We run reception and table service in restaurants, hotels and hospital wards, and our own workshop builds and repairs the equipment we send out.
We need a wheeled service robot that greets guests and brings them things on a two-tier tray.

1. Volume is 12 a year. Aim for €9,000 each in parts and labour, with no more than €3,000 spent on tooling in all.
2. It carries 40 kg, wherever on the tray the load stands. Each shelf has at least 350 x 150 mm of flat surface, between 750 and 1,050 mm above the floor.
3. It does at least 0.5 m/s indoors, on level floors and 1:12 ramps. It must also stand and stop on those ramps with the full load.
4. It passes a 650 mm gap and turns on the spot within an 800 mm circle, with its arms posed for serving.
5. It is 1.45 to 1.75 m tall, and at most 70 kg empty, so that two people can load it into a van.
6. It runs four hours at an average of 60 W, on two of the sealed 12 V, 20 Ah lead blocks we stock (181 x 77 x 167 mm, 5.9 kg each). One person changes them in ten minutes.
7. It halts for people, furniture and stairs, within 350 mm from full speed. A touch at its foot stops it, and so does a button.
8. One person can push it away without power.
9. The head turns at least 50° to each side in 1.5 s. There is a touch screen on the chest. The two arms take a new pose a few times a day, and hold it.
10. Guests will pull at a hand or the head with up to 50 N. Nothing may break.
11. The body is soft to lean on, and its surface comes off without tools for cleaning.

---

**What 40 kg on a tray does to the balance**

The tray has to stand in front of the body, so its load decides the layout. The pieces add up to about 63 kg, with an estimated centre of mass 23 mm behind the middle and 395 mm high. The worst case I count is a flat load of 40 kg over a front corner post, 346 ahead, 212 aside and 960 high.

- Ahead: (40 x 346 - 63 x 23) / 103 = 120 mm. The same sum gives 82 mm aside and 614 mm high.
- The robot stands on a front ball 248 ahead, two side balls 190 ahead and 350 apart, and two rear casters 310 apart.
- The line from front ball to side ball then lies 101 mm ahead of the centre of mass, so it tips at 101 / 614 = 0.164 g, if the upward push of the wheel springs is left out. A load centred 100 above the shelf lowers that to 0.156.
- The spring brakes give 2 x 0.12 N m x 40 / 0.075 m = 128 N, or 0.127 g. A 1:12 ramp pulls with 84 N.

The batteries stand low at the back. The two rear pillars between the decks are solid steel, Ø52 x 220, 3.7 kg each. Without them the corner load would tip it at about 0.12 g, which is less than the brakes' pull.

| Choice | Taken | Set aside | Why it loses |
|---|---|---|---|
| Drive wheels | each on its own sprung frame | fixed to the deck | at a ramp's foot a fixed wheel hangs 168/12 x 265/433 = 8.6 mm in the air |
| Tray support | hung from a central mast | legs to the base | front legs would stand 347 ahead, outside the 283 hem, and take room from shins as well as feet |
| Arm joints | friction, set by hand | motors | four more drives, for a pose that changes a few times a day |
| Body | rolled sheet, foam, sewn covers | moulded shell | a mould for an 817 mm tall cone breaks the tooling limit |

**Keeping both wheels on the floor**

Each gearmotor sits on a welded steel frame that pivots 150 mm behind the axle and 44 above the floor. It swings 4° down, which is 10.5 mm at the wheel. A coil presses with 2.22 N/mm x 26 mm = 58 N, and the drive's own weight brings that to about 100 N a wheel. As the loaded balls sink on their springs, a rubber spring passes more load on, to about 135 N.

- **Needed on the ramp:** (84 N + 15 N rolling) / 2 = 50 N a wheel, or 3.7 N m. I count on 5 N m of the 7.5 that the gearmotor gives at 75 rpm.
- **Grip:** thrust unloads the wheel by 44/150 = 0.29 of itself. With a centred load that leaves 0.6 x 135 / (1 + 0.6 x 0.29) = 69 N. With the load on a front corner the lighter wheel carries only about 100 N and grips with 51, too close to 50 to count on; that climb is to be tested, once the wheels' load is worked out for the balls' new places. Starting uphill at 0.5 m/s² takes (99 + 52) / 2 = 76 N a wheel, so the controller must start more gently there.
- **Structure:** half the loaded robot on one wheel, 505 N, acts 108 mm outboard of the rubber spring and twists the frame with 55 N m. A 30 x 30 x 2 tube beside the arm takes this at 55,000 / (2 x 28² x 2) = 18 MPa, of about 135 in shear. The gear's shaft is rated for 900 N.
- **Speed:** 75 rpm on Ø150 is 0.59 m/s.

**A mast that carries the tray, and a body that carries nothing**

Two 30 x 30 x 2 steel posts stand on the upper deck between bent gussets. The corner load bends them with 392 N x 0.346 m = 136 N m. On one post alone that is 136,000 / 1,865 = 73 MPa, and about 93 at the lower tray bolt's hole if the sleeve welded into it is not counted. The steel yields at 235.

The tray's frame is aluminium, because weight up there costs stability. Its two bearers are 25 x 25 x 3 tube. Counted on one bearer, the corner load gives 392 x 281 / 1,593 = 69 MPa beside the knee weld, where 6061 keeps about 96. The upper front rail is bent most where it meets a bearer: in 20 x 20 x 2 tube it would see up to 392 x 161 / 725 = 87 MPa, and the upper back rail about as much from a load on the lower shelf's back corner. That leaves too little for a knock, so both are 25 x 25 x 3 as well: 392 x 161 / 1,593 = 40 MPa. The lower rails only span from post to post, 392 x 400 / 4 / 725 = 54 MPa, and are 20 x 20 x 2.

Skirt and torso are therefore only covers. The skirt's skin is screwed to plywood formers on the mast.

**Head and arms that guests will pull**

Disc springs clamp each arm joint between acetal washers: 2 faces x 0.2 x 1,250 N x 13 mm = 6.5 N m. The outstretched arm needs 1.8. A downward pull of 9 N on the outstretched hand makes it slip. At its end stops, or when the hand is pulled sideways, 50 N x 0.508 m = 25 N m reaches the shoulder.

A servo turns the head through 2:1 gears. Getting the head to 45°/s in 0.2 s takes about 0.05 N m, and the drive is rated at 1. Two 6805 bearings carry a hollow shaft, and the head's cables run through it.

**Making twelve a year without moulds**

| Pieces | Material | Process | What it asks of the shape |
|---|---|---|---|
| Decks | aluminium 6061, 8 and 5 mm | laser, tap | flat, all holes from one side |
| Swing frames, mast | mild steel | laser, bend, saw, turn, weld | room for fillets; fits finished after welding |
| Tray frame | aluminium 6061 | saw, drill, weld | stud holes drilled after welding |
| Tiers, hatches | aluminium 5052 | laser, bend or roll | one thickness, open corners |
| Formers | plywood 12 | rout | two halves, to go round the mast |
| Skirt skin, torso shells | ABS | cut, roll or bend warm | bends one way only |
| Covers | faux leather, mostly on foam | cut, sew; hem and side covers stretched | panels that develop flat |
| Head, neck, cheeks, arm shells | PA12 | laser sintering | 2.5 mm walls, bosses for inserts |
| Neck housing, shaft, stubs | aluminium | turn | seats that must align cut in one setting |

Gearmotors, wheels, casters, pillow blocks, bearings, servo, sensors, computer and screen are bought.

**Stopping, wiring and service**

Nine ultrasonic sensors look for people and furniture, two of them set in the tray's front posts. Four lasers watch the floor for stairs. Contact strips behind the hem and on the battery hatch, the stop button and the brake release each drop one contactor. That cuts the drives and closes the brakes, unless the release itself is pulled: this knob lifts both brakes by cable, so the robot can be pushed.

Cables pass rubber grommets in both decks and rise between the mast's posts.

Assembly runs upward: base deck with casters, drives from below, batteries' cradle and pillars, upper deck with the wired mast. The drives are tried before the skirt closes over them. Then come tray, neck, torso, head and arms. In service a drive comes out downward after four screws, one nut and its cables are undone, with the skirt on. The batteries slide out level through the back hatch.

**Does it meet the brief?**

What I say must change, in 3, 7 and 10, is still drawn the old way in the model below, and all of it holds up the release.

1. Cost: not costed; parts and labour, and the jigs as tooling, have to be added up before release. Hand-set arms, sheet and tube work, sintered covers and stock batteries serve the aim.
2. Shelves: met, 823 and 948 high; the smaller has 391 x 172 flat. Strength is to be proved by a load test, once the upper shelf's 2 mm sheet, which runs on 80 mm behind the posts, is worked out for 40 kg on a back corner. Only 73 mm stays clear under the upper shelf's back rail, and 98 under its bearers, so the lower shelf takes plates, not bottles.
3. Speed: met on the level, 0.59 m/s; missed on ramps, where I hold it to 0.25, the controller must start more gently and a corner load's climb isn't shown. Standing on a ramp: met by calculation, 128 N of braking and 2 x 51 = 102 of grip against 84. **Stopping there: missed in one case.** If the brakes drop while it runs down a ramp with all 40 kg on a front corner, the wheel springs push up behind the tipping edge and I expect it to overturn. The controller's own stop at 0.5 m/s² is no gentler there: 84 + 52 = 136 N. The same load makes a level stop marginal. More margin needs supports outside the hem, or ballast that would use up the 70 kg. So the front and side balls must move out under the tray, and the hem, its contact strip and the sensors that look out below it with them, at the cost of room for feet; how far, how low the wheels must then reach at a ramp's foot, and which brakes then stop it from 0.5 m/s on a ramp, has to be worked out with the wheel springs counted. Trials until then keep to 0.25 m/s on ramps, with heavy loads in the middle of the tray.
4. Width 570 and turning circle about 720: met as drawn. The tray's contact strip and the casters' new place will widen the circle, and have (800 - 720) / 2 = 40 mm for it; to be checked.
5. Height 1,593: met. Mass: about 63 kg of the 70 allowed; to be weighed.
6. Running time: met on paper, 240 of 480 Wh. Battery change: to be timed.
7. Stopping: 0.2 s of reaction takes 118 mm and the brakes about 165 under full load, with an allowance for the motors' rotors, 280 in all; to be tested. The controller's gentle ramp of 0.5 m/s² would take about 470, so when something shows up nearer than that ramp needs, or a floor sensor finds no floor, the controller drops the contactor and the brakes close. A touch at the foot and the button: met as drawn, both drop it too. **Missed at the tray:** its edge has no contact strip and relies on sensors. It must get one, on a soft backing that stays clear of the post sensors' beams, and in the hem strip's circuit. Its depth at the sides, where the forearms pass 237 - 225 = 12 mm off, has to be worked out, and a way in for its lead, as the four cable places under each bearer are taken.
8. Pushing without power: provided for; the force it takes is to be tested.
9. Head: met by calculation, 60° to each side; 50° at 45°/s takes 1.1 s, or 1.3 with starting and stopping. Screen: met. Arms: met by calculation, 6.5 N m against 1.8.
10. Pulling: to be tested. 50 N at the side of the head gives 5.4 N m and turns the servo backward; its gears are the doubt: 2.7 N m reaches them, and the servo stalls at 2. If its maker doesn't allow that, a slip clutch must go in at the pinion. **Missed when pulled backward at the head:** empty, with brakes on and casters swung forward, the robot may tip: 50 N x 1.5 m = 75 N m, against 618 N x 0.122 m = 75. The rear casters must stand further back, with the hem and its contact strip still round them: each 10 mm adds 6 N m, and the distance has to be worked out with the wheel springs' push counted. Pulled forward with 40 kg on a front corner it would tip too: 75 N m against 1,010 N x 0.101 m = 102, less 200 N x 0.168 m = 34 from the wheels. The balls' new place must cover that.
11. Softness: 5 mm of foam under the skirt's cover and 3 under the torso's, none on the hips; whether that is enough to lean on has to be tried. Covers: met as drawn. The skirt's holds by zip and hook-and-loop, the torso's by hook-and-loop on foam. A closed collar would stay round the neck until the head is unscrewed, so it opens at the back and along its seam with the back cover, once the bow tie is untied. The side covers are cut open below the shoulder and come off round the arm, which leaves 193 - 186 = 7 mm for leather 1 mm thick. The cheeks are 3 mm slimmer than the torso's outline asks, for the foam on them.

design.py (build123d, millimetres) builds the pieces and their assembly, and ends with product, the parts list, where each made piece names the folder of its shop programs. Its other words: bodies: what moves as one, the first standing still; joins: how the copies of a body hold; joints: a tree, each at 0 in the pose drawn; stops: copies that meet at the end of a range; couples: gears, screws, belts and cables; rolls: how it runs on the floor; springs: their two ends; cables: drawn only; order: each copy with the way it comes from, and how far; show: about six seconds of the product at work; along: threaded on before the wire is fixed; bends: pressed aside as the other moves; carries: the load of its use; yearly: how many are made in a year; spec: the ratings, loads, sizes and flows of such a product; drives: what moves each axis; tools: tool points with their payload; tolerances: datums, sizes and fits that matter, by piece. Part 1 of 5:

FILE: design.py
"""Wheeled reception and waiter robot: two drive wheels, each on a sprung frame, turning head, hand-posed arms, two-tier tray for 40 kg."""

import functools
import math
from bisect import bisect
from itertools import accumulate

from build123d import *

# The robot faces -y; its left side is +x. Angles round the skirt count from the front toward +x.

SIDES = (1, -1)  # left, right
ON = (Align.CENTER, Align.CENTER, Align.MIN)
UNDER = (Align.CENTER, Align.CENTER, Align.MAX)
CLEAR = {3: 3.4, 4: 4.5, 5: 5.5, 6: 6.6, 8: 9}  # ISO 273 clearance holes
PITCH = {3: 0.5, 4: 0.7, 5: 0.8, 6: 1, 8: 1.25, 10: 1.5}
LEAD_IN, INSERT_D, TAPPING_PILOT, PIN_ROOM = 0.5, 4, 2.4, 1
PIN_TIGHT, BEARING_TIGHT = 0.02, 0.01  # dowel holes take the undersize reamer; bearing seats are about k6
CLINCH = {4: (5.4, 7.9), 5: (6.4, 8.7)}  # self-clinching nuts: hole, body
STUD_HOLE, STANDOFF_HOLE = 4, 4.2  # for self-clinching M4 studs and standoffs
RIVET_NUT = (6.2, 0.8)  # M4: hole, flange
PANEL_HOLE = 22.3  # IEC 60947-5-1 mounting hole

# Skirt: a cone of plastic skin, foam and five sewn leather panels. Depths count inward from the leather's face.
SKIRT_R, SKIRT_LEAN, SKIRT_TOP = 287, 8, 885
LEATHER, SKIRT_FOAM, SKIN_T = 1, 5, 1.5
SKIN_OUT = LEATHER + SKIRT_FOAM
SKIN_IN = SKIN_OUT + SKIN_T
SKIN_BOTTOM, SLIT = 68, 0.6
SEAMS, SEAM_TIP = ((218, 14), (272, 14), (582, 18), (638, 18)), 5  # (height, slope); they also rise toward the front
HEM_BOTTOM, HEM_WIDEST, HEM_TOP, HEM_R, HEM_TUCK_R = 60, 82, 116, 283, 277
PIPING_D, PIPING_AT = 6, (280, 62)  # the cord along the hem's lower edge: radius and height of its middle
HEM_PAD = (74, 102, 5)  # from, to, thickness
HEM_END, HEM_PAD_GAP = 242, 32  # both stop short of the hatch: the hem's y, the pad's half angle
STRIP_W, STRIP_T, PADDING_BOTTOM = 19, 5, 90  # the contact strips, behind the hem and on the battery hatch
STRIP_LEAD, HATCH_LEAD, LEAD_HOLE = (142, 80), (163, 80), 14  # angle and height of their leads, and a hole that passes the plug
PLATE_SIZE, PLATE_T, PLATE_AT, PLATE_TURN = (115, 68), 0.8, (9, 557), 13
ZIP_W = 6
HATCH_Z, HATCH_HALF, HATCH_DEPTH, HATCH_T = (SKIN_BOTTOM, 522), 25.5, 3.6, 1.5
DOOR_Z, DOOR_HALF = (HEM_BOTTOM, 512), 20  # opening in the skin, without a sill: the batteries slide out level
HATCH_SCREWS = [(180 + side * 22.75, z) for side in SIDES for z in (110, 325, 375, 490)]
HATCH_WINDOW, HATCH_SEAM = (322, 378, 16), 350  # the switches show between the two hatches: from, to, half angle
VENT_Z, VENT_L, VENT_ANGLES = (150, 448), 45, (-12.5, -7.5, -2.5, 2.5, 7.5, 12.5)
BEAM_SLOT = (430, 497, 1.5)  # in the service hatch, for the rear floor sensors: from, to, half angle
FORMER_T, FORMER_TOPS = 12, (552, 718, SKIRT_TOP)
FORMER_SCREW, FORMER_RIM = (70, 34), 28
RIM_SCREW_ANGLE, RIM_SCREW_DOWN, RIM_PILOT = 6, 5, (2.2, 13)  # the skin is screwed to the formers' rims, in front and beside its slit
HIP_TOP, HIP_EDGE, WALL = 914, 22, 2.5

# Torso: a front and a back shell between two leather-covered cheeks
WAIST_Z, TORSO_TOP, TORSO_ARCH, TORSO_FLAT, TORSO_LEAN = 915, 1340, 95, 15, 4
WAIST_HALF, TORSO_TAPER = 93, 7.5
TORSO_FOAM, SHELL_T = 3, 2
SHELL_OUT = LEATHER + TORSO_FOAM
SHELL_IN = SHELL_OUT + SHELL_T
CHEEK_PROUD, CHEEK_EDGE, CHEEK_CORNER, CHEEK_CROSS_R = 2, 20, 30, 700
CHEEK_CROWN = ((-10, 27), (260, 50), (440, 39))  # (height above the waist, thickness)
WELT_D, WELT_TOP = 43, 51.5  # where the cover turns up round the shoulder
CHEEK_LIP, CHEEK_RIB, CHEEK_BOLT_Z = 18, 4, 1085
SHELL_SCREW_Z = (985, 1105, 1225)
YOKE_EDGE = ((0, 1348), (42, 1284), (150, 1240))  # collar line, from the throat outward
YOKE_BACK_Z = 1225
SCREEN_SIZE, SCREEN_Z, SCREEN_T = (108, 166), 1123, 8
SCREEN_RIB, SCREEN_NOTCH = 14, 68  # the rib is open below the sockets
SCREEN_BOARD, SOCKET_BEHIND, SOCKET_DEPTH, PLUG_L = (60, 80, 22), 17, 6, 45  # its driver board; the sockets' axis behind the glass
SCREEN_SOCKETS = {"supply": (-21, 6.3, 6.3), "touch": (-4, 8, 3.2), "video": (17, 14, 5.2)}  # x, width, height: 5.5 barrel, micro USB, HDMI type A
STOP_AT, RESET_AT, BUTTON_HOLES = (0, 1150), (0, 1080), (46, 35)  # on the back
BUTTON_DEPTH, BUTTON_BRACKET, BUTTON_BRACKET_T, HAND_HOLE = SHELL_IN + 2, (100, 120), 1.5, 60  # the bracket's legs and height

# Arms
SHOULDER_Z, UPPER_ARM_L, ELBOW_BEND = 1254, 220, 63
UPPER_ARM_X, UPPER_ARM_T, FOREARM_X, FOREARM_T = 193, 42, 237, 48  # inner face, thickness
UPPER_ARM_ROWS = [(-35, -35, 35, -21, 21, 3), (50, -36, 36, -21, 21, 3), (170, -34, 34, -21, 21, 3), (256, -35, 35, -21, 21, 3)]
FOREARM_ROWS = [(-84, -47, 47, -24, 24, 3), (10, -47, 47, -24, 24, 3), (120, -42, 42, -24, 24, 2.8), (200, -37, 37, -23, 23, 2.6), (288, -34, 34, -21, 21, 2.5)]
UPPER_ARM_ENDS, FOREARM_ENDS = (35, 35), (62, 50)
LINK_INSET, LINK_T, LINK_R, LINK_W, ARM_SCREW_SEAT = 10, 8, 23, 28, 3
UPPER_ARM_SCREWS, FOREARM_SCREWS = (55, 160), (60, 200)
HUB_D, JOURNAL_D, JOURNAL_L, STUD_L = 40, 12, 10.5, 17.5
FRICTION_T, KEYED_T = 1.5, 4
DISC, DISC_FITTED = (20, 8.2, 1), 1.15  # DIN 2093, 1.55 high when free: 1250 N, which holds 6.5 N m against the arm's 1.8
STOP_PIN_R, STOP_PIN_D, STOP_PIN_L, STOP_PIN_DEPTH = 15.5, 6, 28, 13
SHOULDER_RANGE, ELBOW_RANGE = (-30, 120), (0, 120)  # flexion from hanging straight
STUB_X, STUB_SPIGOT, STUB_SCREW_R, STUB_COUNTERBORE = 140, (10, 5), 12, (9.5, 19)
CHEEK_BOLT_X = (92, 112)
ELBOW_SCREW_R = 12

# Neck and head
NECK_D, NECK_TOP, HEAD_BOTTOM = 90, 1418, 1420
FACE_Y, FACE_T = -85, 3
FACE_TAPE = 0.5
HEAD_ROWS = [(FACE_Y, -98, 98, 1422, 1592, (3, 4.2), 1505), (-45, -102, 102, 1420, 1593, (3, 4.4), 1503), (20, -106, 106, 1420, 1584, (3, 4.6), 1492), (70, -107, 107, 1420, 1566, (3, 4.6), 1478),
             (96, -104, 104, 1422, 1550, (3, 4.4), 1473), (111, -96, 96, 1429, 1534, (3, 4.2), 1471), (118, -85, 85, 1439, 1520, (3, 4), 1471)]
HEAD_ENDS = dict(start=(3, "flat"))
FACE_ROW = (-93, 93, 1433, 1588, (3, 4.2), 1507)
EYE_AT, EYE_SIZE, PUPIL_RISE, PUPIL_D, LID_RISE, LID_R, LID_T = (48, 1483), (74, 54), 18, 14, 62, 42, 2
SPEAKER_Z, SPEAKER_D = 1559, 40
HEAD_SCREWS = [(side * x, z) for side in SIDES for x, z in ((88, 1450), (62, 1556))]
HEAD_SCREW_HOLE = 3.6  # ISO 273 coarse, as both halves are printed
HEAD_SCREW_SEAT, EYE_BOARD, EYE_BOARD_HOLES, EYE_BOARD_GAP = 6, (70, 48), (30, 19), 20
HEAD_BRACKET_Y, HEAD_BRACKET_W, HEAD_BRACKET_H, HEAD_BRACKET_T = -42, 80, 110, 3
HEAD_BRACKET_SCREWS = [(side * 30, z) for side in SIDES for z in (1444, 1526)]
HEAD_PLUG, CAMERA_PLUG_AT, SPEAKER_PLUG_Z = (7, 14, 4.5), (32, 1483), 1520  # on the back of the head's bracket
HEAD_FLANGE_D, HEAD_FLANGE_TOP, HEAD_FLANGE_T, HEAD_FLANGE_PCD = 82, 1426, 6, 70
BOW_AT, BOW_LEAN, BOW_HALF = (-72, 1346), 30, 72

# Tray
TRAY_W = 450
TRAY_FRONT, TRAY_BACK, UPPER_TIER_BACK = -360, -180, -100  # frame and lower tier end at the skirt, the upper tier runs on over the hips
TIER_TOPS, TIER_T, APRON, BACK_LIP = (948, 823), 2, 25, 20
TRAY_POST, RAIL, BEARER, TUBE_WALL = 25, 20, 25, 2
RAIL_YS = (TRAY_FRONT + 15, TRAY_BACK - 15)
BEARER_X, BEARER_WALL, BEARER_R = 38.5, 3, 4  # the upper rails are of this tube too: welds soften both where they are bent most
KNEE, KNEE_END, KNEE_HOLE, KNEE_BOLT_Z = (30, 50, 5), 20, 10, (945, 1030)  # an angle: flange, web, wall
TIER_STUD_X, TIER_STUD_L, TIER_HOLE, NUT_ACCESS = 175, 12, 5.5, 12  # the holes are drilled after welding, and take up 1.5 of pitch error
POST_SENSOR_Z, POST_SENSOR_D = 905, 16  # flush in the front posts, for what stands at the tray's own height
TRAY_SENSOR_X, TRAY_SENSOR_SCREW_X, TRAY_SENSOR_DROP, TRAY_SENSOR_TAB = 100, (60, 140), 26, 34
TRAY_SENSOR_TILT = 10  # down, so that the beam passes under the front rail
SIDE_SENSOR_X, SIDE_FLANGE, SIDE_WING = 185, (-20, 58), 40  # the bracket's end flanges: outer face, from and to, width of their root
FLOOR_SENSOR, FLOOR_SENSOR_HOLES, FLOOR_SENSOR_AT = (36, 21, 11.4), 25.4, (38, 24)
FLOOR_SENSOR_TILT = 35  # from plumb: the front beams meet the floor 530 ahead of the ball, the rear ones 330 behind the casters
REAR_FLOOR_R, REAR_FLOOR_ANGLE, REAR_FLOOR_DROP, REAR_FLOOR_TAB = 182, 17, 26, (38, 40)  # the rear floor sensors hang under the low former
REAR_FLOOR_SCREW, REAR_FLOOR_PILOT = (35, 184), (2.2, 9)
BAG_Y, BAG_PLATE, BAG_PLATE_AT, BAG_PLATE_OUT = TRAY_FRONT + 115, (92, 58), (116, 192), 62
BAG_ROWS = [(0, -10, 200, -62, 62, 3), (45, -14, 204, -68, 68, 3), (140, -24, 190, -64, 64, 3), (215, -34, 176, -56, 56, 3), (290, -36, 135, -40, 40, 2.6), (350, -28, 105, -26, 26, 2.4)]
BAG_STRAPS = ([(50, 320), (-15, 362), (-95, 335), (-148, 225), (-140, 110), (-88, 30), (20, 20)], [(10, 310), (-30, 338), (-58, 280), (-56, 140), (-62, 80), (-92, 34)])

# Base: two decks on five pillars and two counterweights
DECK_Z, DECK_T, DECK_D = 66, 8, 520
DECK_TOP = DECK_Z + DECK_T
PILLAR_D, COUNTERWEIGHT_D, PILLAR_H, PILLAR_THREAD = 20, 52, 220, 18
PILLAR_X, PILLAR_Y, SIDE_PILLAR, FRONT_PILLAR = 108, 175, (208, 50), (0, -204)
UPPER_Z, UPPER_T, UPPER_D = DECK_TOP + PILLAR_H, 5, 460
UPPER_TOP = UPPER_Z + UPPER_T
DRIVE_WINDOW, WHEEL_NOTCH = (100, -128, -24), (166, 81)  # inner x, front y, back y; inner x, half length
DECK_WINDOW = (140, 76, -6)  # width, depth, y of its middle
DECK_GROMMETS, DECK_GROMMET_HOLE = ((0, -145), (118, 124)), 20
SKIN_BRACKET_ANGLES = {DECK_TOP: (20, -20, 112, -112, 152, -152), UPPER_TOP: (55, -55, 125, -125)}
SKIN_BRACKET_W, SKIN_BRACKET_FOOT, SKIN_BRACKET_HOLES, BRACKET_T = 20, 32, (21, 18), 2
BALL_Y, BALL_D, BALL_HOLES, BALL_FLANGE_T = -248, 38, 34, 3
SIDE_BALL_AT, SIDE_BALL_D, SIDE_HOUSING_D, SIDE_STUD_L = (175, -190), 25, 32, 10  # black, in the hem's shade; they bear a load that stands to one side
DECK_EAR = (18, 32, 3)  # on the rim, for a side ball or a rear caster's outer screw: depth, width, corner
CASTER_AT, CASTER_D, CASTER_TRAIL, CASTER_HOLES = (155, 165), 50, 20, 21  # wide apart, as the sprung wheels don't hold the robot against roll
BATTERY, BATTERY_AT, CRADLE_T, CRADLE_LIP = (77, 181, 167), (38.5, 134), 1.5, 16  # 12 V 20 Ah block
BATTERY_ROD_X, BATTERY_ROD_L, BATTERY_BAR = 91, 210, (30, 4)
BATTERY_PAD_T, BATTERY_PAD_FITTED = 6, 4.2
BATTERY_STOP, BATTERY_STOP_SCREWS = (26, 110, 35), (30, 16)  # foot, width, height; across, from the upstand
SENSOR_AT, REAR_SENSOR_Y, SENSOR_DROP, SENSOR_HOLES, SENSOR_SETBACK = (68, -166), 215, 23, 14, 19

# Drive: each wheel follows the floor on a welded swing frame of its own, in two pillow blocks. The pivots lie low and far back,
# so thrust takes only 0.29 of itself off the wheels. x values count outward from the middle
WHEEL_D, WHEEL_W, TRACK, AXLE_Y = 150, 36, 380, -80
AXLE_Z = WHEEL_D / 2
BLOCK_SPAN, BLOCK_FOOT, BLOCK_RISE, BLOCK_HOLES, BLOCK_RING = 78, (16, 80, 7), 22, 63, (19, 15, 16.5)  # pillow block KP002
PIVOT_X, PIVOT_Y, PIVOT_Z = 101, 70, DECK_Z - BLOCK_RISE
DROOP, BUMP = 4, 1.5  # degrees: 10.5 down, of which the foot of a 1:12 ramp takes 8.6, and 4 up
ARM_X, ARM_T, ARM_R, ARM_TAIL_R = 108, 6, 38, 16
TORQUE_TUBE, TUBE_PIN_HOLE = 30, 20.25
WELD_SLOT, WELD_SLOT_AT = (80, 18), 90  # in the arm, for the torque tube; behind the axle
GEARBOX_W, GEARBOX_SPIGOT, GEARBOX_PCD, REGISTER = 46, 40, 56, 40.2
WHEEL_BORE, WHEEL_SHOULDER = 15, 20
KEY, KEY_DEPTH, KEY_L = 5, 3, 25  # DIN 6885
PIN_D, PIN_HOLE = 20, 20.2
SPRING_BAR, SPRING_BAR_T, SPRING_BAR_X, SPRING_BAR_Z = (64, 25), 3, 4, 33  # a channel under the axle, whose flange caps the torque tube: width, height; its inner end
SPRING_X, SPRING_SEAT = 42, (24, 8)
SPRING_D, SPRING_WIRE, SPRING_COILS, SPRING_FREE = 30, 2.2, 5, 56  # enough for grip on a ramp; more would lift the tail in a stop
RUBBER_X, RUBBER_D, RUBBER_H, RUBBER_STUD = 82, 30, 25, 23  # rubber springs: they bear as the loaded balls sink, and pass more load on to the wheels
# With the empty robot on a flat floor, each rubber spring is screwed down until it just touches the channel, and locked by a nut on the deck.
# It is lower than the gap between deck and channel, so that it can be set either way
BUFFER_D, BUFFER_L, SPRING_BOLT_X, SPRING_BOLT_HOLE = 24, 10, 16, 16

# Mast
POST, POST_X, TUBE_R, END_PLATE = 30, 70, 3, (28, 8)
SHOULDER_BAR_L = 2 * (STUB_X - END_PLATE[1])
POST_L = SHOULDER_Z - POST / 2 - UPPER_TOP
POST_SLEEVE, WELD_CHAMFER = (14, CLEAR[8], POST), 1.5
GUSSET_T, GUSSET_L, GUSSET_H, GUSSET_FOOT, GUSSET_BOLT_Y = 2.5, 380, 215, 40, 60
GUSSET_HOLE, GUSSET_HOLE_AT, BAR_HOLE, TIE_SLOT_X = 72, (68, 72), 22, 31
PLUG_HOLE, PLUG_HOLE_Y = 20, 32  # in the gussets, for a USB plug to the control board
SHELF, SHELF_T, CABLE_HOLE = (200, 90), 2, 44

# Neck drive
NECK_PLATE, NECK_PLATE_T, NECK_LUG_Y = (-48, 60, 62), 4, 53  # from x, to x, half depth
NECK_PLATE_TOP = SHOULDER_Z + POST / 2 + NECK_PLATE_T
NECK_BEARING, NECK_BEARING_UP, NECK_BEARING_GAP, NECK_BORE = (25, 37, 7), 7, 14, 18  # 6805
NECK_HOUSING, NECK_FLANGE, NECK_FLAT, NECK_PCD, NECK_SPIGOT = (56, 39), (80, 5), 29, 68, (24, 3)
MODULE, GEAR_TEETH, PINION_TEETH, GEAR_W, BACKLASH, GEAR_Z, NECK_HUB = 1, 56, 28, 6, 0.1, 1320, (40, 12)
GEAR_EASE = 0.15  # on the centre distance, for the play of the screws
SERVO_X, SERVO_HOLES, SERVO_SPACER, HORN_R = MODULE * (GEAR_TEETH + PINION_TEETH) / 2 + GEAR_EASE, (10, 5, 24), 30, 7
NECK_RANGE, NECK_STOP, NECK_PIN_R, NECK_PIN_D = 60, 65, 23, 4

# Electrics
BOARD_T = 1.6
DRIVER_AT, DRIVER_BOARD, DRIVER_HOLES, DRIVER_SPACER = (168, -15), (70, 112), (30, 51), 10
CONTROL_Z, CONTROL_BOARD, CONTROL_HOLES = 468, (150, 100), (70, 45)
COMPUTER_AT, COMPUTER_HOLES = (-28, 372), (29, 24.5)  # off the middle, which leaves its USB plugs 59; Raspberry Pi hole pattern
PANEL_SIZE, PANEL_Z, PANEL_T, PANEL_SCREW_Z, STANDOFF_L = (166, 200), 428, 2, (340, 405), 10
CONVERTER_AT, CONTACTOR_AT, FUSE_BLOCK_AT, EAR = (42, -110), (-42, 100), (42, 100), 42
GROMMETS, GROMMET_HOLE = ((0, 150), (143, -138), (-143, -138), (0, 48)), 28
SWITCH_PANEL_Y, SWITCH_PANEL_W, SWITCH_PANEL_H, SWITCH_UP, SWITCH_PITCH, SWITCH_FOOT_SCREWS = 217, 142, 86, 50, 44, (65, 22)

CONTROL_PLUGS = {
    "supply": (-66, 14), "stop": (-56, 41), "servo": (-42, 41), "eyes": (-30, 41), **{f"sensor {k + 1}": (-18 + 12 * k, 41) for k in range(7)}, **{f"sensor {k + 8}": (12 * k, 24) for k in range(6)},
    "left driver": (-55, -41), "left encoder": (-38, -41), "contactor": (-22, -40), "release": (-8, -41), "computer": (14, -41), "right encoder": (36, -41), "right driver": (54, -41),
    "hem strip": (31, -24), "hatch strip": (47, -24), "charger": (63, -24),
}
DRIVER_PLUGS = {"supply": (0, 37), "motor": (-13, -48), "brake": (-19, -39), "control": (-29, 12)}
EYE_PLUGS = {"in": (-9, -19), "on": (9, -19)}


def sin(degrees):
    return math.sin(math.radians(degrees))


def cos(degrees):
    return math.cos(math.radians(degrees))


def tan(degrees):
    return math.tan(math.radians(degrees))


def grid(x, y, dx, dy):
    """Four points, dx and dy to each side of (x, y)."""
    return [(x + i * dx, y + j * dy) for i in SIDES for j in SIDES]


def ring(radius, angles):
    return [(radius * cos(a), radius * sin(a)) for a in angles]


def outward(side, x, y, z):
    """A place whose Z points away from the robot's middle and whose X points up."""
    return Plane((side * x, y, z), x_dir=(0, 0, 1), z_dir=(side, 0, 0)).location


def facing(way, x, y, z):
    """A place whose Z points to the back (1) or the front (-1) and whose Y points up."""
    return Plane((x, y, z), x_dir=(-way, 0, 0), z_dir=(0, way, 0)).location


FLIP = Rot(180, 0, 0)


def turned(outline):
    """A solid of revolution about Z from (radius, z) corners."""
    with BuildPart() as part:
        with BuildSketch(Plane.XZ):
            Polygon(*outline, align=None)
        revolve(axis=Axis.Z)
    return part.part


def sleeve(outer, inner, length):
    with BuildPart() as part:
        with BuildSketch():
            Circle(outer / 2)
            Circle(inner / 2, mode=Mode.SUBTRACT)
        extrude(amount=length)
    return part.part


def tapped(d, depth):
    """The room of a blind tapped hole, down from z = 0: the thread, and three pitches of core hole."""
    core = (d - PITCH[d]) / 2
    return turned([(0, 0), (d / 2, 0), (d / 2, -depth), (core, -depth), (core, -depth - 3 * PITCH[d]), (0, -depth - 3 * PITCH[d])])


def lip(width, leg, t, angle=90, corner=3):
    """A flange of sheet that starts at x = 0 with its underside on z = 0 and bends up, at an inner radius of one thickness."""
    along = Axis((0, 0, 0), (cos(angle), 0, sin(angle)))
    with BuildPart() as flange:
        with BuildSketch(Plane.YZ) as edge:
            Rectangle(width, t, align=(Align.CENTER, Align.MIN))
        hinge = Axis((0, 0, 2 * t), (0, -1, 0))
        revolve(axis=hinge, revolution_arc=angle)
        extrude(edge.sketch.rotate(hinge, angle), amount=leg, dir=along.direction)
        fillet(flange.edges().group_by(along)[-1].sort_by(SortBy.LENGTH)[:2], corner)
    return flange.part


def section(x, y0, y1, z0, z1, n, mid):
    """The outline across X at x: y0 to y1 wide at height mid, z0 to z1 high. n: 2 an ellipse, 3 full, 6 nearly square; (above, below) if they differ."""
    y, half, edges = (y0 + y1) / 2, (y1 - y0) / 2, []
    for high, power in zip((z1 - mid, z0 - mid), n if isinstance(n, tuple) else (n, n)):
        turns = [k * math.pi / 400 for k in range(401)]
        rise = [abs(math.sin(t)) ** (2 / power) if 0 < k < 400 else 0 for k, t in enumerate(turns)]
        fine = [Vector(x, y + half * math.copysign(abs(math.cos(t)) ** (2 / power), math.cos(t)), mid + high * r) for t, r in zip(turns, rise)]
        run = [0, *accumulate((b - a).length for a, b in zip(fine, fine[1:]))]
        spots = [(bisect(run, s := run[-1] * k / 12) - 1, s) for k in range(1, 12)]
        points = [fine[0], *(fine[i] + (fine[i + 1] - fine[i]) * ((s - run[i]) / (run[i + 1] - run[i])) for i, s in spots), fine[-1]]
        ways = [Vector(0, 0, way * high).normalized() * (run[-1] / 12) for way in (1, -1)]
        edges.append(Edge.make_spline(points, ways, parameters=list(range(13)), scale=False))
    return Wire(edges)


def rounded(row, depth, how):
    """Rows that close an end over depth: a "dome", or "flat" with an edge of that radius."""
    x, y0, y1, z0, z1, n, mid = row
    y, out = (y0 + y1) / 2, []
    for f in (0.12, 0.2, 0.3, 0.4, 0.5, 0.6, 0.7, 0.8, 0.87, 0.93, 0.97, 0.99, 1):
        k, edge = (f, 0) if how == "dome" else (1, abs(depth) * (1 - f))
        out.append((x + depth * (1 - math.sqrt(1 - f * f)), y + (y0 - y) * k + edge, y + (y1 - y) * k - edge, mid + (z0 - mid) * k + edge, mid + (z1 - mid) * k - edge, n, mid))
    return out


def even(rows, count=32):
    """Rows at even steps, on curves that pass through the given ones and never overshoot them."""
    flat = [(*r[:5], *(r[5] if isinstance(r[5], tuple) else (r[5], r[5])), r[6]) for r in rows]
    steps = [math.hypot(b[0] - a[0], max(abs(v - u) for u, v in zip(a[1:5], b[1:5]))) for a, b in zip(flat, flat[1:])]
    rates = [[(v - u) / h for u, v in zip(a, b)] for a, b, h in zip(flat, flat[1:], steps)]
    slopes = [rates[0], *([2 * p * q / (p + q) if p * q > 0 else 0 for p, q in zip(a, b)] for a, b in zip(rates, rates[1:])), rates[-1]]
    out = []
    for i in range(count):
        s, k = i * sum(steps) / (count - 1), 0
        while k < len(steps) - 1 and s > steps[k]:
            s, k = s - steps[k], k + 1
        t, h = s / steps[k], steps[k]
        r = [(1 + 2 * t) * (1 - t) ** 2 * a + t * (1 - t) ** 2 * h * p + t * t * (3 - 2 * t) * b + t * t * (t - 1) * h * q for a, b, p, q in zip(flat[k], flat[k + 1], slopes[k], slopes[k + 1])]
        out.append((*r[:5], (r[5], r[6]), r[7]))
    return out


def body(rows, wall=0.0, start=None, end=None, at=Plane.XY):
    """A smooth solid along X through rows (x, y0, y1, z0, z1, n, mid); with wall, the room inside it. start, end: (depth, "dome" or "flat")."""
    rows = [(*r[:6], r[6] if len(r) > 6 else (r[3] + r[4]) / 2) for r in rows]
    if wall:
        near = lambda k: (rows[max(k - 1, 0)], rows[min(k + 1, len(rows) - 1)])
        slope = lambda k, i: (near(k)[1][i] - near(k)[0][i]) / (near(k)[1][0] - near(k)[0][0])
        rows = [(r[0], *(r[i] + wall * math.hypot(1, slope(k, i)) * (1 if i % 2 else -1) for i in range(1, 5)), *r[5:]) for k, r in enumerate(rows)]
    for way, how in ((1, start), (-1, end)):
        first, rest = (rows[0], rows[1:]) if way > 0 else (rows[-1], rows[-2::-1])
        first = (first[0] + way * wall, *first[1:])
        rows = ((rounded(first, way * max(how[0] - wall, 1), how[1]) if how else [first]) + rest)[::way]
    return Solid.make_loft([at * section(*r) for r in even(rows)])


# ---------------------------------------------------------------- skirt


def skirt_point(z, depth=0.0):
    """(radius, height) at a depth under the leather's face at height z."""
    return (SKIRT_R - z * tan(SKIRT_LEAN) - depth * cos(SKIRT_LEAN), z - depth * sin(SKIRT_LEAN))


def skirt_r(z, depth=0.0):
    """The radius, at height z, of the cone that lies at that depth."""
    return SKIRT_R - z * tan(SKIRT_LEAN) - depth / cos(SKIRT_LEAN)


def on_skirt(angle, z, depth):
    """A place on the skirt with Z along its outward normal and Y up its slope."""
    r, height = skirt_point(z, depth)
    return Rot(0, 0, angle) * Pos(0, -r, height) * Rot(90 - SKIRT_LEAN, 0, 0)


def skirt_layer(z0, z1, outer, inner, half=180):
    """A conical layer with square edges, half degrees to each side of the back."""
    with BuildPart() as layer:
        with BuildSketch(Plane.XZ.rotated((0, 0, 90 - half))):
            Polygon(skirt_point(z0, inner), skirt_point(z0, outer), skirt_point(z1, outer), skirt_point(z1, inner), align=None)
        revolve(axis=Axis.Z, revolution_arc=2 * half)
    return layer.part


def back_slit(width):
    with BuildPart() as slit:
        Box(width, 2 * SKIRT_R, 2 * SKIRT_TOP, align=(Align.CENTER, Align.MIN, Align.MIN))
    return slit.part


def hatch_gap(half=HATCH_HALF + 0.5):
    return skirt_layer(HEM_BOTTOM - 10, HATCH_Z[1] + 3, -15, 20, half)


def skirt_panel(below, above):
    """The leather panel between two of the slanted seams; None stands for the hem or the waist."""
    seam = lambda k: Plane((0, 0, SEAMS[k][0]), z_dir=(-tan(SEAMS[k][1]), tan(SEAM_TIP), 1))
    with BuildPart() as panel:
        add(skirt_layer(HEM_TOP + 0.2, SKIRT_TOP, 0, LEATHER))
        if below is not None:
            split(bisect_by=seam(below).offset(0.15), keep=Keep.TOP)
        if above is not None:
            split(bisect_by=seam(above).offset(-0.15), keep=Keep.BOTTOM)
        add(back_slit(ZIP_W), mode=Mode.SUBTRACT)
        add(hatch_gap(), mode=Mode.SUBTRACT)
    return panel.part


def make_bottom_panel():
    return skirt_panel(None, 0)


def make_lower_band():
    return skirt_panel(0, 1)


def make_middle_panel():
    return skirt_panel(1, 2)


def make_upper_band():
    return skirt_panel(2, 3)


def make_top_panel():
    return skirt_panel(3, None)


def hem_body(depth, past=0.0):
    """The solid inside the hem's bulge, at a depth under its face; past lets it run on beyond both edges."""
    with BuildLine() as face:
        ThreePointArc((HEM_TUCK_R, HEM_BOTTOM), (HEM_R, HEM_WIDEST), (skirt_r(HEM_TOP), HEM_TOP))
    arc = face.edges()[0]
    with BuildPart() as solid:
        with BuildSketch(Plane.XZ):
            with Locations(arc.arc_center):
                Circle(arc.radius - depth)
            with Locations((0, HEM_BOTTOM - past)):
                Rectangle(arc.arc_center.X, HEM_TOP - HEM_BOTTOM + 2 * past, align=Align.MIN)
                Rectangle(2 * HEM_R, HEM_TOP - HEM_BOTTOM + 2 * past, align=Align.MIN, mode=Mode.INTERSECT)
        revolve(axis=Axis.Z)
    return solid.part


def make_hem():
    """Open at the hatch, so that the whole cover unwraps once its zip is undone."""
    with BuildPart() as hem:
        add(hem_body(0))
        add(hem_body(LEATHER, 1), mode=Mode.SUBTRACT)
        split(bisect_by=Plane.XZ.offset(-HEM_END), keep=Keep.TOP)
    return hem.part


def make_hem_piping():
    """A covered cord, as sewn on."""
    with BuildPart() as cord:
        with Locations((0, 0, PIPING_AT[1])):
            Torus(PIPING_AT[0], PIPING_D / 2, rotation=(0, 0, 90))
        add(hem_body(0, PIPING_D), mode=Mode.SUBTRACT)
        split(bisect_by=Plane.XZ.offset(-HEM_END), keep=Keep.TOP)
    return cord.part


def make_hem_pad():
    with BuildPart() as pad:
        add(skirt_layer(*HEM_PAD[:2], LEATHER - HEM_PAD[2], LEATHER))
        add(hatch_gap(HEM_PAD_GAP), mode=Mode.SUBTRACT)
    return pad.part


def make_contact_strip():
    """A ribbon switch on the skin, as fitted; whatever presses the hem closes it."""
    with BuildPart() as strip:
        add(skirt_layer(SKIN_BOTTOM, SKIN_BOTTOM + STRIP_W, SKIN_OUT - STRIP_T, SKIN_OUT))
        add(hatch_gap(), mode=Mode.SUBTRACT)
    return strip.part


def make_hatch_strip():
    """Carries the contact strip on across the battery hatch, which leads in reverse."""
    return skirt_layer(SKIN_BOTTOM, SKIN_BOTTOM + STRIP_W, HATCH_DEPTH - STRIP_T, HATCH_DEPTH, HATCH_HALF - 0.5)


def make_name_plate():
    with BuildPart() as plate:
        add(skirt_layer(PLATE_AT[1] - 80, PLATE_AT[1] + 80, -PLATE_T, 0))
        with BuildSketch(Plane.XZ):
            with Locations(PLATE_AT):
                RectangleRounded(*PLATE_SIZE, 2, rotation=PLATE_TURN)
        extrude(amount=SKIRT_R, mode=Mode.INTERSECT)
    return plate.part


def hip_body(depth):
    top = HIP_TOP - depth
    with BuildPart() as solid:
        with BuildSketch(Plane.XZ) as half:
            Polygon((0, SKIRT_TOP), (skirt_r(SKIRT_TOP, depth), SKIRT_TOP), (skirt_r(top, depth), top), (0, top), align=None)
            fillet(half.vertices().group_by(Axis.Y)[-1].sort_by(Axis.X)[-1], HIP_EDGE - depth)
        revolve(axis=Axis.Z)
    return solid.part


# ---------------------------------------------------------------- torso

ARCH_Z = TORSO_TOP - TORSO_ARCH


def torso_y(z, depth=0.0):
    """Half the torso's depth at height z, on its flat front or back."""
    return TORSO_FLAT + (TORSO_ARCH - depth) / cos(TORSO_LEAN) + (z - ARCH_Z) * tan(TORSO_LEAN)


def torso_x(z):
    """Half the width between the cheeks at height z."""
    return WAIST_HALF + (z - WAIST_Z) * tan(TORSO_TAPER)


def on_torso(way, x, z, depth):
    """A place on the back (1) or the chest (-1), Z along the outward normal."""
    return facing(way, x, way * torso_y(z), z) * Rot(TORSO_LEAN, 0, 0) * Pos(0, 0, -depth)


def torso_line(depth, bottom=WAIST_Z):
    """The side profile at a depth under the leather, from the back of the waist over the shoulder to its front."""
    r = TORSO_ARCH - depth
    foot, turn = (torso_y(bottom, depth), bottom), (TORSO_FLAT + r * cos(TORSO_LEAN), ARCH_Z - r * sin(TORSO_LEAN))
    with BuildLine(Plane.YZ) as line:
        Line(foot, turn)
        RadiusArc(turn, (TORSO_FLAT, ARCH_Z + r), -r)
        mirror(about=Plane.XZ)
        Line((-TORSO_FLAT, ARCH_Z + r), (TORSO_FLAT, ARCH_Z + r))
    return line.wires()[0]


def torso_block(depth):
    """The solid inside that profile, wider than the torso."""
    line = torso_line(depth)
    return Solid.extrude(Face(Wire([*line.edges(), Edge.make_line(line @ 0, line @ 1)])).moved(Pos(-250, 0, 0)), (500, 0, 0))


def torso_region(front=True, back=True):
    """What lies between the cheeks, less the neck and the notches for the tray's bearers."""
    with BuildPart() as region:
        with BuildSketch(Plane.XZ):
            Polygon(*[(side * (torso_x(z) - 0.5), z) for side, z in ((-1, WAIST_Z - 5), (1, WAIST_Z - 5), (1, TORSO_TOP + 5), (-1, TORSO_TOP + 5))], align=None)
        extrude(amount=150, both=True)
        with Locations((0, 0, ARCH_Z)):
            Cylinder(NECK_D / 2 + 1.5, 200, align=ON, mode=Mode.SUBTRACT)
        with Locations(*[(side * BEARER_X, -100, TIER_TOPS[0] + 1) for side in SIDES]):
            Box(BEARER + 4, 100, 100, align=UNDER, mode=Mode.SUBTRACT)
        if not back:
            split(bisect_by=Plane.XZ.offset(0.3), keep=Keep.TOP)
        if not front:
            split(bisect_by=Plane.XZ.offset(-0.3), keep=Keep.BOTTOM)
    return region.part


def torso_surface(depth):
    return Shell.extrude(torso_line(depth).moved(Pos(-250, 0, 0)), (500, 0, 0))


def common(face, solid):
    """The faces that are left of a face within a solid."""
    found = face.intersect(solid) or []
    return [left for shape in (found if isinstance(found, list) else [found]) for left in shape.faces()]


def torso_sheet(outer, thickness, region):
    """A sheet that follows the torso within a region, with square edges."""
    return Solid.thicken(Shell([left for face in torso_surface(outer).faces() for left in common(face, region)]), thickness)


def shell_screws(way, depth):
    return [on_torso(way, side * (torso_x(z) - CHEEK_LIP / 2), z, depth) for side in SIDES for z in SHELL_SCREW_Z]


def screen_place(depth):
    return on_torso(-1, 0, SCREEN_Z, depth)


def chest_layer(outer, thickness, region, screw_hole=0.0):
    with BuildPart() as layer:
        add(torso_sheet(outer, thickness, region))
        with BuildSketch(Plane(screen_place(0))):
            RectangleRounded(SCREEN_SIZE[0] + 1, SCREEN_SIZE[1] + 1, 3)
        extrude(amount=10, both=True, mode=Mode.SUBTRACT)
        if screw_hole:
            with Locations(*shell_screws(-1, 0)):
                Cylinder(screw_hole / 2, 20, mode=Mode.SUBTRACT)
    return layer.part


def back_layer(outer, thickness, region, screw_hole=0.0):
    with BuildPart() as layer:
        add(torso_sheet(outer, thickness, region))
        for at, d in zip((STOP_AT, RESET_AT), BUTTON_HOLES):
            with Locations(on_torso(1, *at, 0)):
                Cylinder(d / 2, 20, mode=Mode.SUBTRACT)
        if screw_hole:
            with Locations(*shell_screws(1, 0)):
                Cylinder(screw_hole / 2, 20, mode=Mode.SUBTRACT)
    return layer.part


def yoke_region(gap):
    """All above the collar line in front and above the yoke seam behind, with that much more."""
    with BuildPart() as region:
        with BuildSketch(Plane.XZ):
            edge = [(x, z - gap) for x, z in YOKE_EDGE]
            Polygon(*[(-x, z) for x, z in edge[:0:-1]], *edge, (edge[-1][0], TORSO_TOP + 10), (-edge[-1][0], TORSO_TOP + 10), align=None)
        extrude(amount=150)
        with Locations((0, 0, YOKE_BACK_Z - gap)):
            Box(2 * edge[-1][0], 150, TORSO_TOP + 10 - YOKE_BACK_Z + gap, align=(Align.CENTER, Align.MIN, Align.MIN))
    return region.part


def make_chest_shell():
    return chest_layer(SHELL_OUT, SHELL_T, torso_region(back=False), CLEAR[3])


def make_chest_padding():
    return chest_layer(LEATHER, TORSO_FOAM, torso_region(back=False), 8)


def make_chest_panel():
    return chest_layer(0, LEATHER, torso_region(back=False).cut(yoke_region(0.3)))


def make_back_shell():
    return back_layer(SHELL_OUT, SHELL_T, torso_region(front=False), CLEAR[3])


def make_back_padding():
    return back_layer(LEATHER, TORSO_FOAM, torso_region(front=False), 8)


def make_back_panel():
    return back_layer(0, LEATHER, torso_region(front=False).cut(yoke_region(0.3)))


def make_yoke():
    """Open at the back, so that it comes off round the neck."""
    with BuildPart() as region:
        add(torso_region())
        add(yoke_region(0), mode=Mode.INTERSECT)
    with BuildPart() as yoke:
        add(torso_sheet(0, LEATHER, region.part))
        add(back_slit(SLIT), mode=Mode.SUBTRACT)
    return yoke.part


CHEEK_PLANE = Plane((WAIST_HALF, 0, WAIST_Z), x_dir=(0, 1, 0), z_dir=(cos(TORSO_TAPER), 0, -sin(TORSO_TAPER)))  # the left cheek's rim


@functools.cache
def cheek_body(depth, past=0.0):
    """The left cheek at a depth under its leather, standing on its rim; past lets it run on through the rim."""
    top, grown = (TORSO_TOP - WAIST_Z) / cos(TORSO_TAPER) + CHEEK_PROUD - depth, CHEEK_PROUD - depth
    foot, shoulder = torso_y(WAIST_Z + depth, -grown), torso_y(TORSO_TOP + grown, -grown)
    with BuildLine() as side_view:
        ThreePointArc(*CHEEK_CROWN)
    arc = side_view.edges()[0]
    with BuildPart() as crown:
        with BuildSketch(Plane.YZ):
            with Locations(arc.arc_center):
                Circle(arc.radius - depth)
            with Locations((-50, -CHEEK_CROSS_R)):
                Rectangle(top + 100, 2 * CHEEK_CROSS_R, align=Align.MIN, mode=Mode.INTERSECT)
        revolve(axis=Axis((0, 0, -CHEEK_CROSS_R), (0, 1, 0)), revolution_arc=30)
    with BuildPart() as solid:
        with BuildSketch(Plane.XY.offset(-past)) as outline:
            Polygon((-foot, depth), (foot, depth), (shoulder, top), (-shoulder, top), align=None)
            fillet(outline.vertices().group_by(Axis.Y)[-1], TORSO_ARCH + grown)
            fillet(outline.vertices().group_by(Axis.Y)[0], CHEEK_CORNER - depth)
        extrude(amount=80)
        add(crown.part.rotate(Axis((0, 0, -CHEEK_CROSS_R), (0, 1, 0)), -15), mode=Mode.INTERSECT)
        fillet(solid.faces().sort_by(Axis.Z)[-1].edges(), CHEEK_EDGE - depth)
    return solid.part


def welt_plug(grow, past=0.0):
    """Stands on the cheek's rim plane, round the shoulder's axis where that leaves the cover."""
    centre = (SHOULDER_Z - WAIST_Z) / cos(TORSO_TAPER) + (WELT_TOP - 3) * tan(TORSO_TAPER)
    with BuildPart() as plug:
        with Locations((0, centre, 0)):
            Cylinder(WELT_D / 2 + grow, WELT_TOP + past, align=ON)
    return plug.part


def make_cheek_cover():
    """Cut open below the shoulder, so that it comes off round the arm."""
    with BuildPart() as cover:
        add([cheek_body(0), welt_plug(LEATHER)])
        add([cheek_body(LEATHER, 1), welt_plug(0)], mode=Mode.SUBTRACT)
        with Locations((0, (SHOULDER_Z - WAIST_Z) / cos(TORSO_TAPER), 0)):
            Box(SLIT, SHOULDER_Z, 3 * WELT_TOP, align=(Align.CENTER, Align.MAX, Align.CENTER), mode=Mode.SUBTRACT)
    return cover.part


def make_cheek_padding():
    with BuildPart() as padding:
        add(cheek_body(LEATHER))
        add([cheek_body(SHELL_OUT, 1), welt_plug(LEATHER)], mode=Mode.SUBTRACT)
    return padding.part


def cheek_standing():
    """The left cheek as it stands in the robot: shell, rim flange, lip for the two shells, and ribs that straddle the mast."""
    rim = CHEEK_PLANE.location
    room = rim * cheek_body(SHELL_OUT + WALL, 1)
    with BuildPart() as lip:
        add(torso_block(SHELL_IN + 0.2))
        add(torso_block(SHELL_IN + 0.2 + WALL), mode=Mode.SUBTRACT)
        with Locations(*shell_screws(1, SHELL_IN + 1), *shell_screws(-1, SHELL_IN + 1)):
            Cylinder(4, 10, align=UNDER)
        with Locations(rim * Pos(0, 45, WALL)):
            Box(400, 500, CHEEK_LIP + WALL, align=(Align.CENTER, Align.MIN, Align.MAX), mode=Mode.INTERSECT)
    with BuildPart() as flange:
        with Locations(rim):
            Box(400, 1000, WALL, align=ON)
        add(rim * cheek_body(SHELL_OUT + 1), mode=Mode.INTERSECT)
        add(torso_block(SHELL_IN + 0.2 + WALL), mode=Mode.SUBTRACT)
    with BuildPart() as ribs:
        with BuildSketch(Plane.XZ.offset(POST / 2 + 0.1), Plane.XZ.offset(-POST / 2 - 0.1 - CHEEK_RIB)):
            low, top = CHEEK_BOLT_Z, SHOULDER_Z + POST / 2 - 1
            Polygon((torso_x(low - 50), low - 50), (195, low - 50), (195, top), (CHEEK_BOLT_X[0] - 12, top), (CHEEK_BOLT_X[0] - 12, top - 32), (torso_x(top - 70), top - 70), (torso_x(low + 45), low + 45), (POST_X - 12, low + 12), (POST_X - 12, low - 12), align=None)
        extrude(amount=CHEEK_RIB)
        with Locations(outward(1, STUB_X + 4, 0, SHOULDER_Z)):
            Cylinder(HUB_D / 2 + 4, 60, align=ON)
        with BuildPart(mode=Mode.PRIVATE) as beyond:
            with Locations(rim * Pos(0, 0, WALL / 2)):
                Box(400, 1000, 200, align=ON)
            add(rim * cheek_body(SHELL_OUT + 1), mode=Mode.SUBTRACT)
        add(beyond.part, mode=Mode.SUBTRACT)
    with BuildPart() as cheek:
        add(rim * cheek_body(SHELL_OUT))
        add(room, mode=Mode.SUBTRACT)
        add([flange.part, lip.part, ribs.part])
        with Locations(outward(1, STUB_X - 0.5, 0, SHOULDER_Z)):
            Cylinder(HUB_D / 2 + 0.4, 80, align=ON, mode=Mode.SUBTRACT)
        with Locations(facing(1, POST_X, 0, CHEEK_BOLT_Z), *[facing(1, x, 0, SHOULDER_Z) for x in CHEEK_BOLT_X]):
            Cylinder(CLEAR[6] / 2, 2 * POST, mode=Mode.SUBTRACT)
        with Locations(*shell_screws(1, SHELL_IN), *shell_screws(-1, SHELL_IN)):
            Cylinder(1.2, 14, align=UNDER, mode=Mode.SUBTRACT)
    return cheek.part


CHEEK_NEST = Rot(0, 34, 0) * Pos(-WAIST_HALF, 0, -WAIST_Z)  # the cheek lies aslant in the printer's chamber


def make_cheek():
    standing = cheek_standing()
    with BuildPart() as cheek:
        add(CHEEK_NEST * standing)
    return cheek.part


def make_hip_cover():
    """The front half; the back half is the same piece."""
    with BuildPart() as cover:
        add(hip_body(0))
        add(hip_body(WALL), mode=Mode.SUBTRACT)
        with Locations(*[(side * FORMER_SCREW[0], -FORMER_SCREW[1], SKIRT_TOP) for side in SIDES]):
            Cylinder(7, HIP_TOP - SKIRT_TOP - 1, align=ON)
            Cylinder(CLEAR[5] / 2, 2 * (HIP_TOP - SKIRT_TOP) + 2, mode=Mode.SUBTRACT)
        with BuildSketch(Plane.XY.offset(SKIRT_TOP)):
            RectangleRounded(2 * POST_X + POST + 3, POST + 6, 2)
        extrude(amount=HIP_TOP - SKIRT_TOP, mode=Mode.SUBTRACT)
        split(bisect_by=Plane.XZ.offset(0.3), keep=Keep.TOP)
    return cover.part


def make_screen_frame():
    """Holds the screen behind the chest's window; z = 0 is the shell's inner face."""
    w, h = SCREEN_SIZE
    with BuildPart() as frame:
        with BuildSketch():
            RectangleRounded(w + 24, h + 24, 6)
        extrude(amount=-WALL)
        with BuildSketch():
            RectangleRounded(w + 6, h + 6, 5)
        extrude(amount=SHELL_IN - SCREEN_T - WALL)
        with BuildSketch():  # stiffening rib round the opening
            RectangleRounded(w - 16 + 2 * WALL, h - 16 + 2 * WALL, 4 + WALL)
        extrude(amount=-SCREEN_RIB)
        with BuildSketch():
            RectangleRounded(w + 0.6, h + 0.6, 2.5)
        extrude(amount=SHELL_IN - SCREEN_T, mode=Mode.SUBTRACT)
        with BuildSketch():
            RectangleRounded(w - 16, h - 16, 4)
        extrude(amount=-SCREEN_RIB, mode=Mode.SUBTRACT)
        with Locations((0, -h / 2, SHELL_IN - SCREEN_T - WALL)):  # lets the plugs lie straight
            Box(SCREEN_NOTCH, 2 * SCREEN_RIB, SCREEN_RIB, align=UNDER, mode=Mode.SUBTRACT)
    return frame.part

def make_screen():
    """7 inch touch screen with its driver board behind, whose sockets face down; z = 0 is its glass."""
    with BuildPart() as screen:
        with BuildSketch():
            RectangleRounded(*SCREEN_SIZE, 2.5)
        extrude(amount=-SCREEN_T)
        Box(*SCREEN_BOARD, align=UNDER)
        for x, width, high in SCREEN_SOCKETS.values():
            with BuildSketch(Plane.XZ.offset(SCREEN_BOARD[1] / 2)):
                with Locations((x, -SOCKET_BEHIND)):
                    Circle(width / 2) if width == high else RectangleRounded(width, high, 1)
            extrude(amount=-SOCKET_DEPTH, mode=Mode.SUBTRACT)
    return screen.part


def make_bow_tie():
    """Two wings, the knot and the band round the neck."""
    wing = [(4, -6, 6, -9, 9, 2.2), (22, -9, 9, -21, 21, 2.2), (44, -10, 10, -34, 34, 2.4), (BOW_HALF, -9, 9, -42, 42, 2.6)]
    place = Pos(0, BOW_AT[0], BOW_AT[1]) * Rot(-BOW_LEAN, 0, 0)
    with BuildPart() as tie:
        one = body(wing, end=(14, "dome"))
        add([place * one, place * Rot(0, 0, 180) * one])
        with Locations(place):
            knot = Box(20, 22, 28, mode=Mode.PRIVATE)
        add(knot.fillet(7, knot.edges()))
        with BuildSketch(Plane.XY.offset(TORSO_TOP + 1)):
            Circle(NECK_D / 2 + 1.2)
            Rectangle(12, -BOW_AT[0], align=(Align.CENTER, Align.MAX))
            Circle(NECK_D / 2, mode=Mode.SUBTRACT)
        extrude(amount=7)
    return tie.part


# ---------------------------------------------------------------- head

HEAD_PLANE = Plane((0, 0, 0), x_dir=(0, 1, 0), z_dir=(0, 0, 1))
FACE_PLANE = Plane.XZ.offset(-FACE_Y)  # Z points forward


@functools.cache
def head_body(wall):
    return body(HEAD_ROWS, wall, at=HEAD_PLANE, **HEAD_ENDS)


def face_outline(grow=0.0):
    y0, y1, z0, z1, n, mid = FACE_ROW
    return Face(Plane((0, 0, 0), x_dir=(0, 0, 1), z_dir=(0, 1, 0)) * section(0, y0 - grow, y1 + grow, z0 - grow, z1 + grow, n, mid))


def eye_outline(grow=0.0):
    """A lemon of two arcs with round corners."""
    w, h = EYE_SIZE[0] / 2 + 3, EYE_SIZE[1] / 2
    r = (w * w + h * h) / (2 * h)
    with BuildSketch() as eye:
        with Locations((0, r - h)):
            Circle(r + grow)
        with Locations((0, h - r)):
            Circle(r + grow, mode=Mode.INTERSECT)
        fillet([v for v in eye.vertices() if abs(v.Y) < 0.01], 14 + grow)
    return eye.sketch


def eye_places():
    return [(side * EYE_AT[0], EYE_AT[1]) for side in SIDES]


def make_face_tape():
    """Double-sided foam tape, which lets the acrylic grow apart from the head."""
    outline, window = face_outline(), eye_outline(-3)
    with BuildPart() as tape:
        with BuildSketch():
            add(outline)
            with Locations(*eye_places()):
                add(window, mode=Mode.SUBTRACT)
            with Locations((0, SPEAKER_Z)):
                Circle(SPEAKER_D / 2 - 2.5, mode=Mode.SUBTRACT)
        extrude(amount=FACE_TAPE)
    return tape.part


def make_face_panel():
    outline, eye = face_outline(), eye_outline(0.15)
    with BuildPart() as panel:
        with BuildSketch():
            add(outline)
            with Locations(*eye_places()):
                add(eye, mode=Mode.SUBTRACT)
            with Locations((0, SPEAKER_Z)):
                Circle(1.5, mode=Mode.SUBTRACT)
                for radius, count in ((7, 6), (14, 12)):
                    with PolarLocations(radius, count):
                        Circle(1.5, mode=Mode.SUBTRACT)
        extrude(amount=FACE_T)
    return panel.part


def make_eye_lens():
    eye = eye_outline()
    with BuildPart() as lens:
        with BuildSketch():
            add(eye)
            with Locations((0, PUPIL_RISE - 2)):
                Circle(PUPIL_D / 2 + 0.1, mode=Mode.SUBTRACT)
        extrude(amount=FACE_T)
    return lens.part


def make_eyelid():
    """The raised hood over an eye."""
    eye = eye_outline(0.5)
    with BuildPart() as lid:
        with BuildSketch():
            with Locations((0, LID_RISE - LID_R)):
                Circle(LID_R)
            with Locations((0, 8)):
                Rectangle(100, 100, align=(Align.CENTER, Align.MIN), mode=Mode.INTERSECT)
            add(eye, mode=Mode.SUBTRACT)
        extrude(amount=LID_T)
    return lid.part


FACE_WALL = FACE_PLANE.offset(-FACE_T - WALL)  # the back of the wall that carries the face
EYE_BOARD_SCREWS = [at for x, z in eye_places() for at in grid(x, z, *EYE_BOARD_HOLES)]


def make_head_front():
    outer, room, limit, recess, window = head_body(0), head_body(WALL), head_body(WALL / 2), face_outline(0.3), eye_outline(-3)
    wall_y = FACE_WALL.origin.Y
    with BuildPart() as inside:
        with Locations(FACE_WALL.location * Pos(0, FACE_ROW[5])):
            Box(250, 250, FACE_T + WALL - 2, align=ON)
        for points, d, length in ((EYE_BOARD_SCREWS, 7, EYE_BOARD_GAP), ([(0, SPEAKER_Z)], SPEAKER_D + 5, 5), (HEAD_SCREWS, 10, -wall_y + 1), (HEAD_BRACKET_SCREWS, 9, HEAD_BRACKET_Y - wall_y)):
            with BuildSketch(FACE_WALL):
                with Locations(*points):
                    Circle(d / 2)
            extrude(amount=-length)
        add(limit, mode=Mode.INTERSECT)
    with BuildPart() as shell:
        add(outer)
        add(room, mode=Mode.SUBTRACT)
        add(inside.part)
        split(bisect_by=Plane.XZ, keep=Keep.TOP)
        with BuildSketch(FACE_PLANE.offset(1)):
            add(recess)
        extrude(amount=-FACE_T - FACE_TAPE - 1, mode=Mode.SUBTRACT)
        with BuildSketch(FACE_WALL):
            with Locations(*eye_places()):
                add(window)
            with Locations((0, SPEAKER_Z)):
                Circle(SPEAKER_D / 2 - 2.5)
        extrude(amount=WALL + 1, mode=Mode.SUBTRACT)
        with Locations(FACE_WALL.location * Pos(0, SPEAKER_Z)):
            Cylinder(SPEAKER_D / 2 + 0.2, 6, align=UNDER, mode=Mode.SUBTRACT)
        with Locations((0, 0, HEAD_BOTTOM - 2)):
            Cylinder(HEAD_FLANGE_D / 2 + 1, 10, align=ON, mode=Mode.SUBTRACT)
        with Locations(*[facing(1, x, wall_y + EYE_BOARD_GAP, z) for x, z in EYE_BOARD_SCREWS]):
            Cylinder(TAPPING_PILOT / 2, 11, align=UNDER, mode=Mode.SUBTRACT)
        with Locations(*[facing(1, x, 0, z) for x, z in HEAD_SCREWS], *[facing(1, x, HEAD_BRACKET_Y, z) for x, z in HEAD_BRACKET_SCREWS]):
            Cylinder(INSERT_D / 2, 9, align=UNDER, mode=Mode.SUBTRACT)
    return shell.part


def make_head_back():
    outer, room, limit = head_body(0), head_body(WALL), head_body(WALL / 2)
    with BuildPart() as bosses:
        with Locations(*[facing(1, x, -1, z) for x, z in HEAD_SCREWS]):
            Cylinder(5, HEAD_ROWS[-1][0] + 5, align=ON)
        add(limit, mode=Mode.INTERSECT)
    with BuildPart() as shell:
        add(outer)
        add(room, mode=Mode.SUBTRACT)
        add(bosses.part)
        split(bisect_by=Plane.XZ, keep=Keep.BOTTOM)
        with Locations((0, 0, HEAD_BOTTOM - 2)):
            Cylinder(HEAD_FLANGE_D / 2 + 1, 10, align=ON, mode=Mode.SUBTRACT)
        with Locations(*[facing(1, x, HEAD_SCREW_SEAT, z) for x, z in HEAD_SCREWS]):
            Cylinder(3.3, HEAD_ROWS[-1][0], align=ON, mode=Mode.SUBTRACT)
            Cylinder(HEAD_SCREW_HOLE / 2, HEAD_SCREW_SEAT + 1, align=UNDER, mode=Mode.SUBTRACT)
    return shell.part


def make_head_bracket():
    """Stands on the neck's flange, z = 0 at its foot."""
    t, half = HEAD_BRACKET_T, HEAD_BRACKET_W / 2
    upstand = lip(HEAD_BRACKET_W, HEAD_BRACKET_H - 2 * t, t)
    with BuildPart() as bracket:
        with BuildSketch():
            with Locations((-half, HEAD_BRACKET_Y + 2 * t)):
                Rectangle(2 * half, half - HEAD_BRACKET_Y - 2 * t - 6, align=Align.MIN)
            Circle(NECK_BORE / 2 + 3.5, mode=Mode.SUBTRACT)
            with Locations(*HEAD_FLANGE_SCREWS):
                Circle(CLEAR[4] / 2, mode=Mode.SUBTRACT)
        extrude(amount=t)
        add(Pos(0, HEAD_BRACKET_Y + 2 * t, 0) * Rot(0, 0, -90) * upstand)
        with Locations(*[facing(1, x, HEAD_BRACKET_Y, z - HEAD_FLANGE_TOP) for x, z in HEAD_BRACKET_SCREWS]):
            Cylinder(CLEAR[3] / 2, 3 * t, mode=Mode.SUBTRACT)
        with Locations(facing(1, 0, HEAD_BRACKET_Y, EYE_AT[1] - HEAD_FLANGE_TOP)):
            Cylinder(25, 3 * t, mode=Mode.SUBTRACT)
    return bracket.part


def make_neck():
    """The fixed tube, z = 0 on the neck plate; its window lets the servo's pinion in."""
    with BuildPart() as neck:
        Cylinder(NECK_D / 2, NECK_TOP - NECK_PLATE_TOP, align=ON)
        with BuildSketch():
            SlotCenterToCenter(2 * NECK_LUG_Y, 16, rotation=90)
        extrude(amount=4)
        Cylinder(NECK_D / 2 - WALL, NECK_TOP - NECK_PLATE_TOP, align=ON, mode=Mode.SUBTRACT)
        with Locations((12, -24, 0)):
            Box(50, 68, 58, align=Align.MIN, mode=Mode.SUBTRACT)
        with Locations((0, NECK_LUG_Y), (0, -NECK_LUG_Y)):
            Cylinder(CLEAR[4] / 2, 10, mode=Mode.SUBTRACT)
    return neck.part


# ---------------------------------------------------------------- arms


@functools.cache
def arm_body(forearm, wall):
    rows, ends = (FOREARM_ROWS, FOREARM_ENDS) if forearm else (UPPER_ARM_ROWS, UPPER_ARM_ENDS)
    return body(rows, wall, start=(ends[0], "dome"), end=(ends[1], "dome"))


def link_z(forearm):
    """The inner face of the link, from the arm's middle."""
    return LINK_INSET - (FOREARM_T if forearm else UPPER_ARM_T) / 2
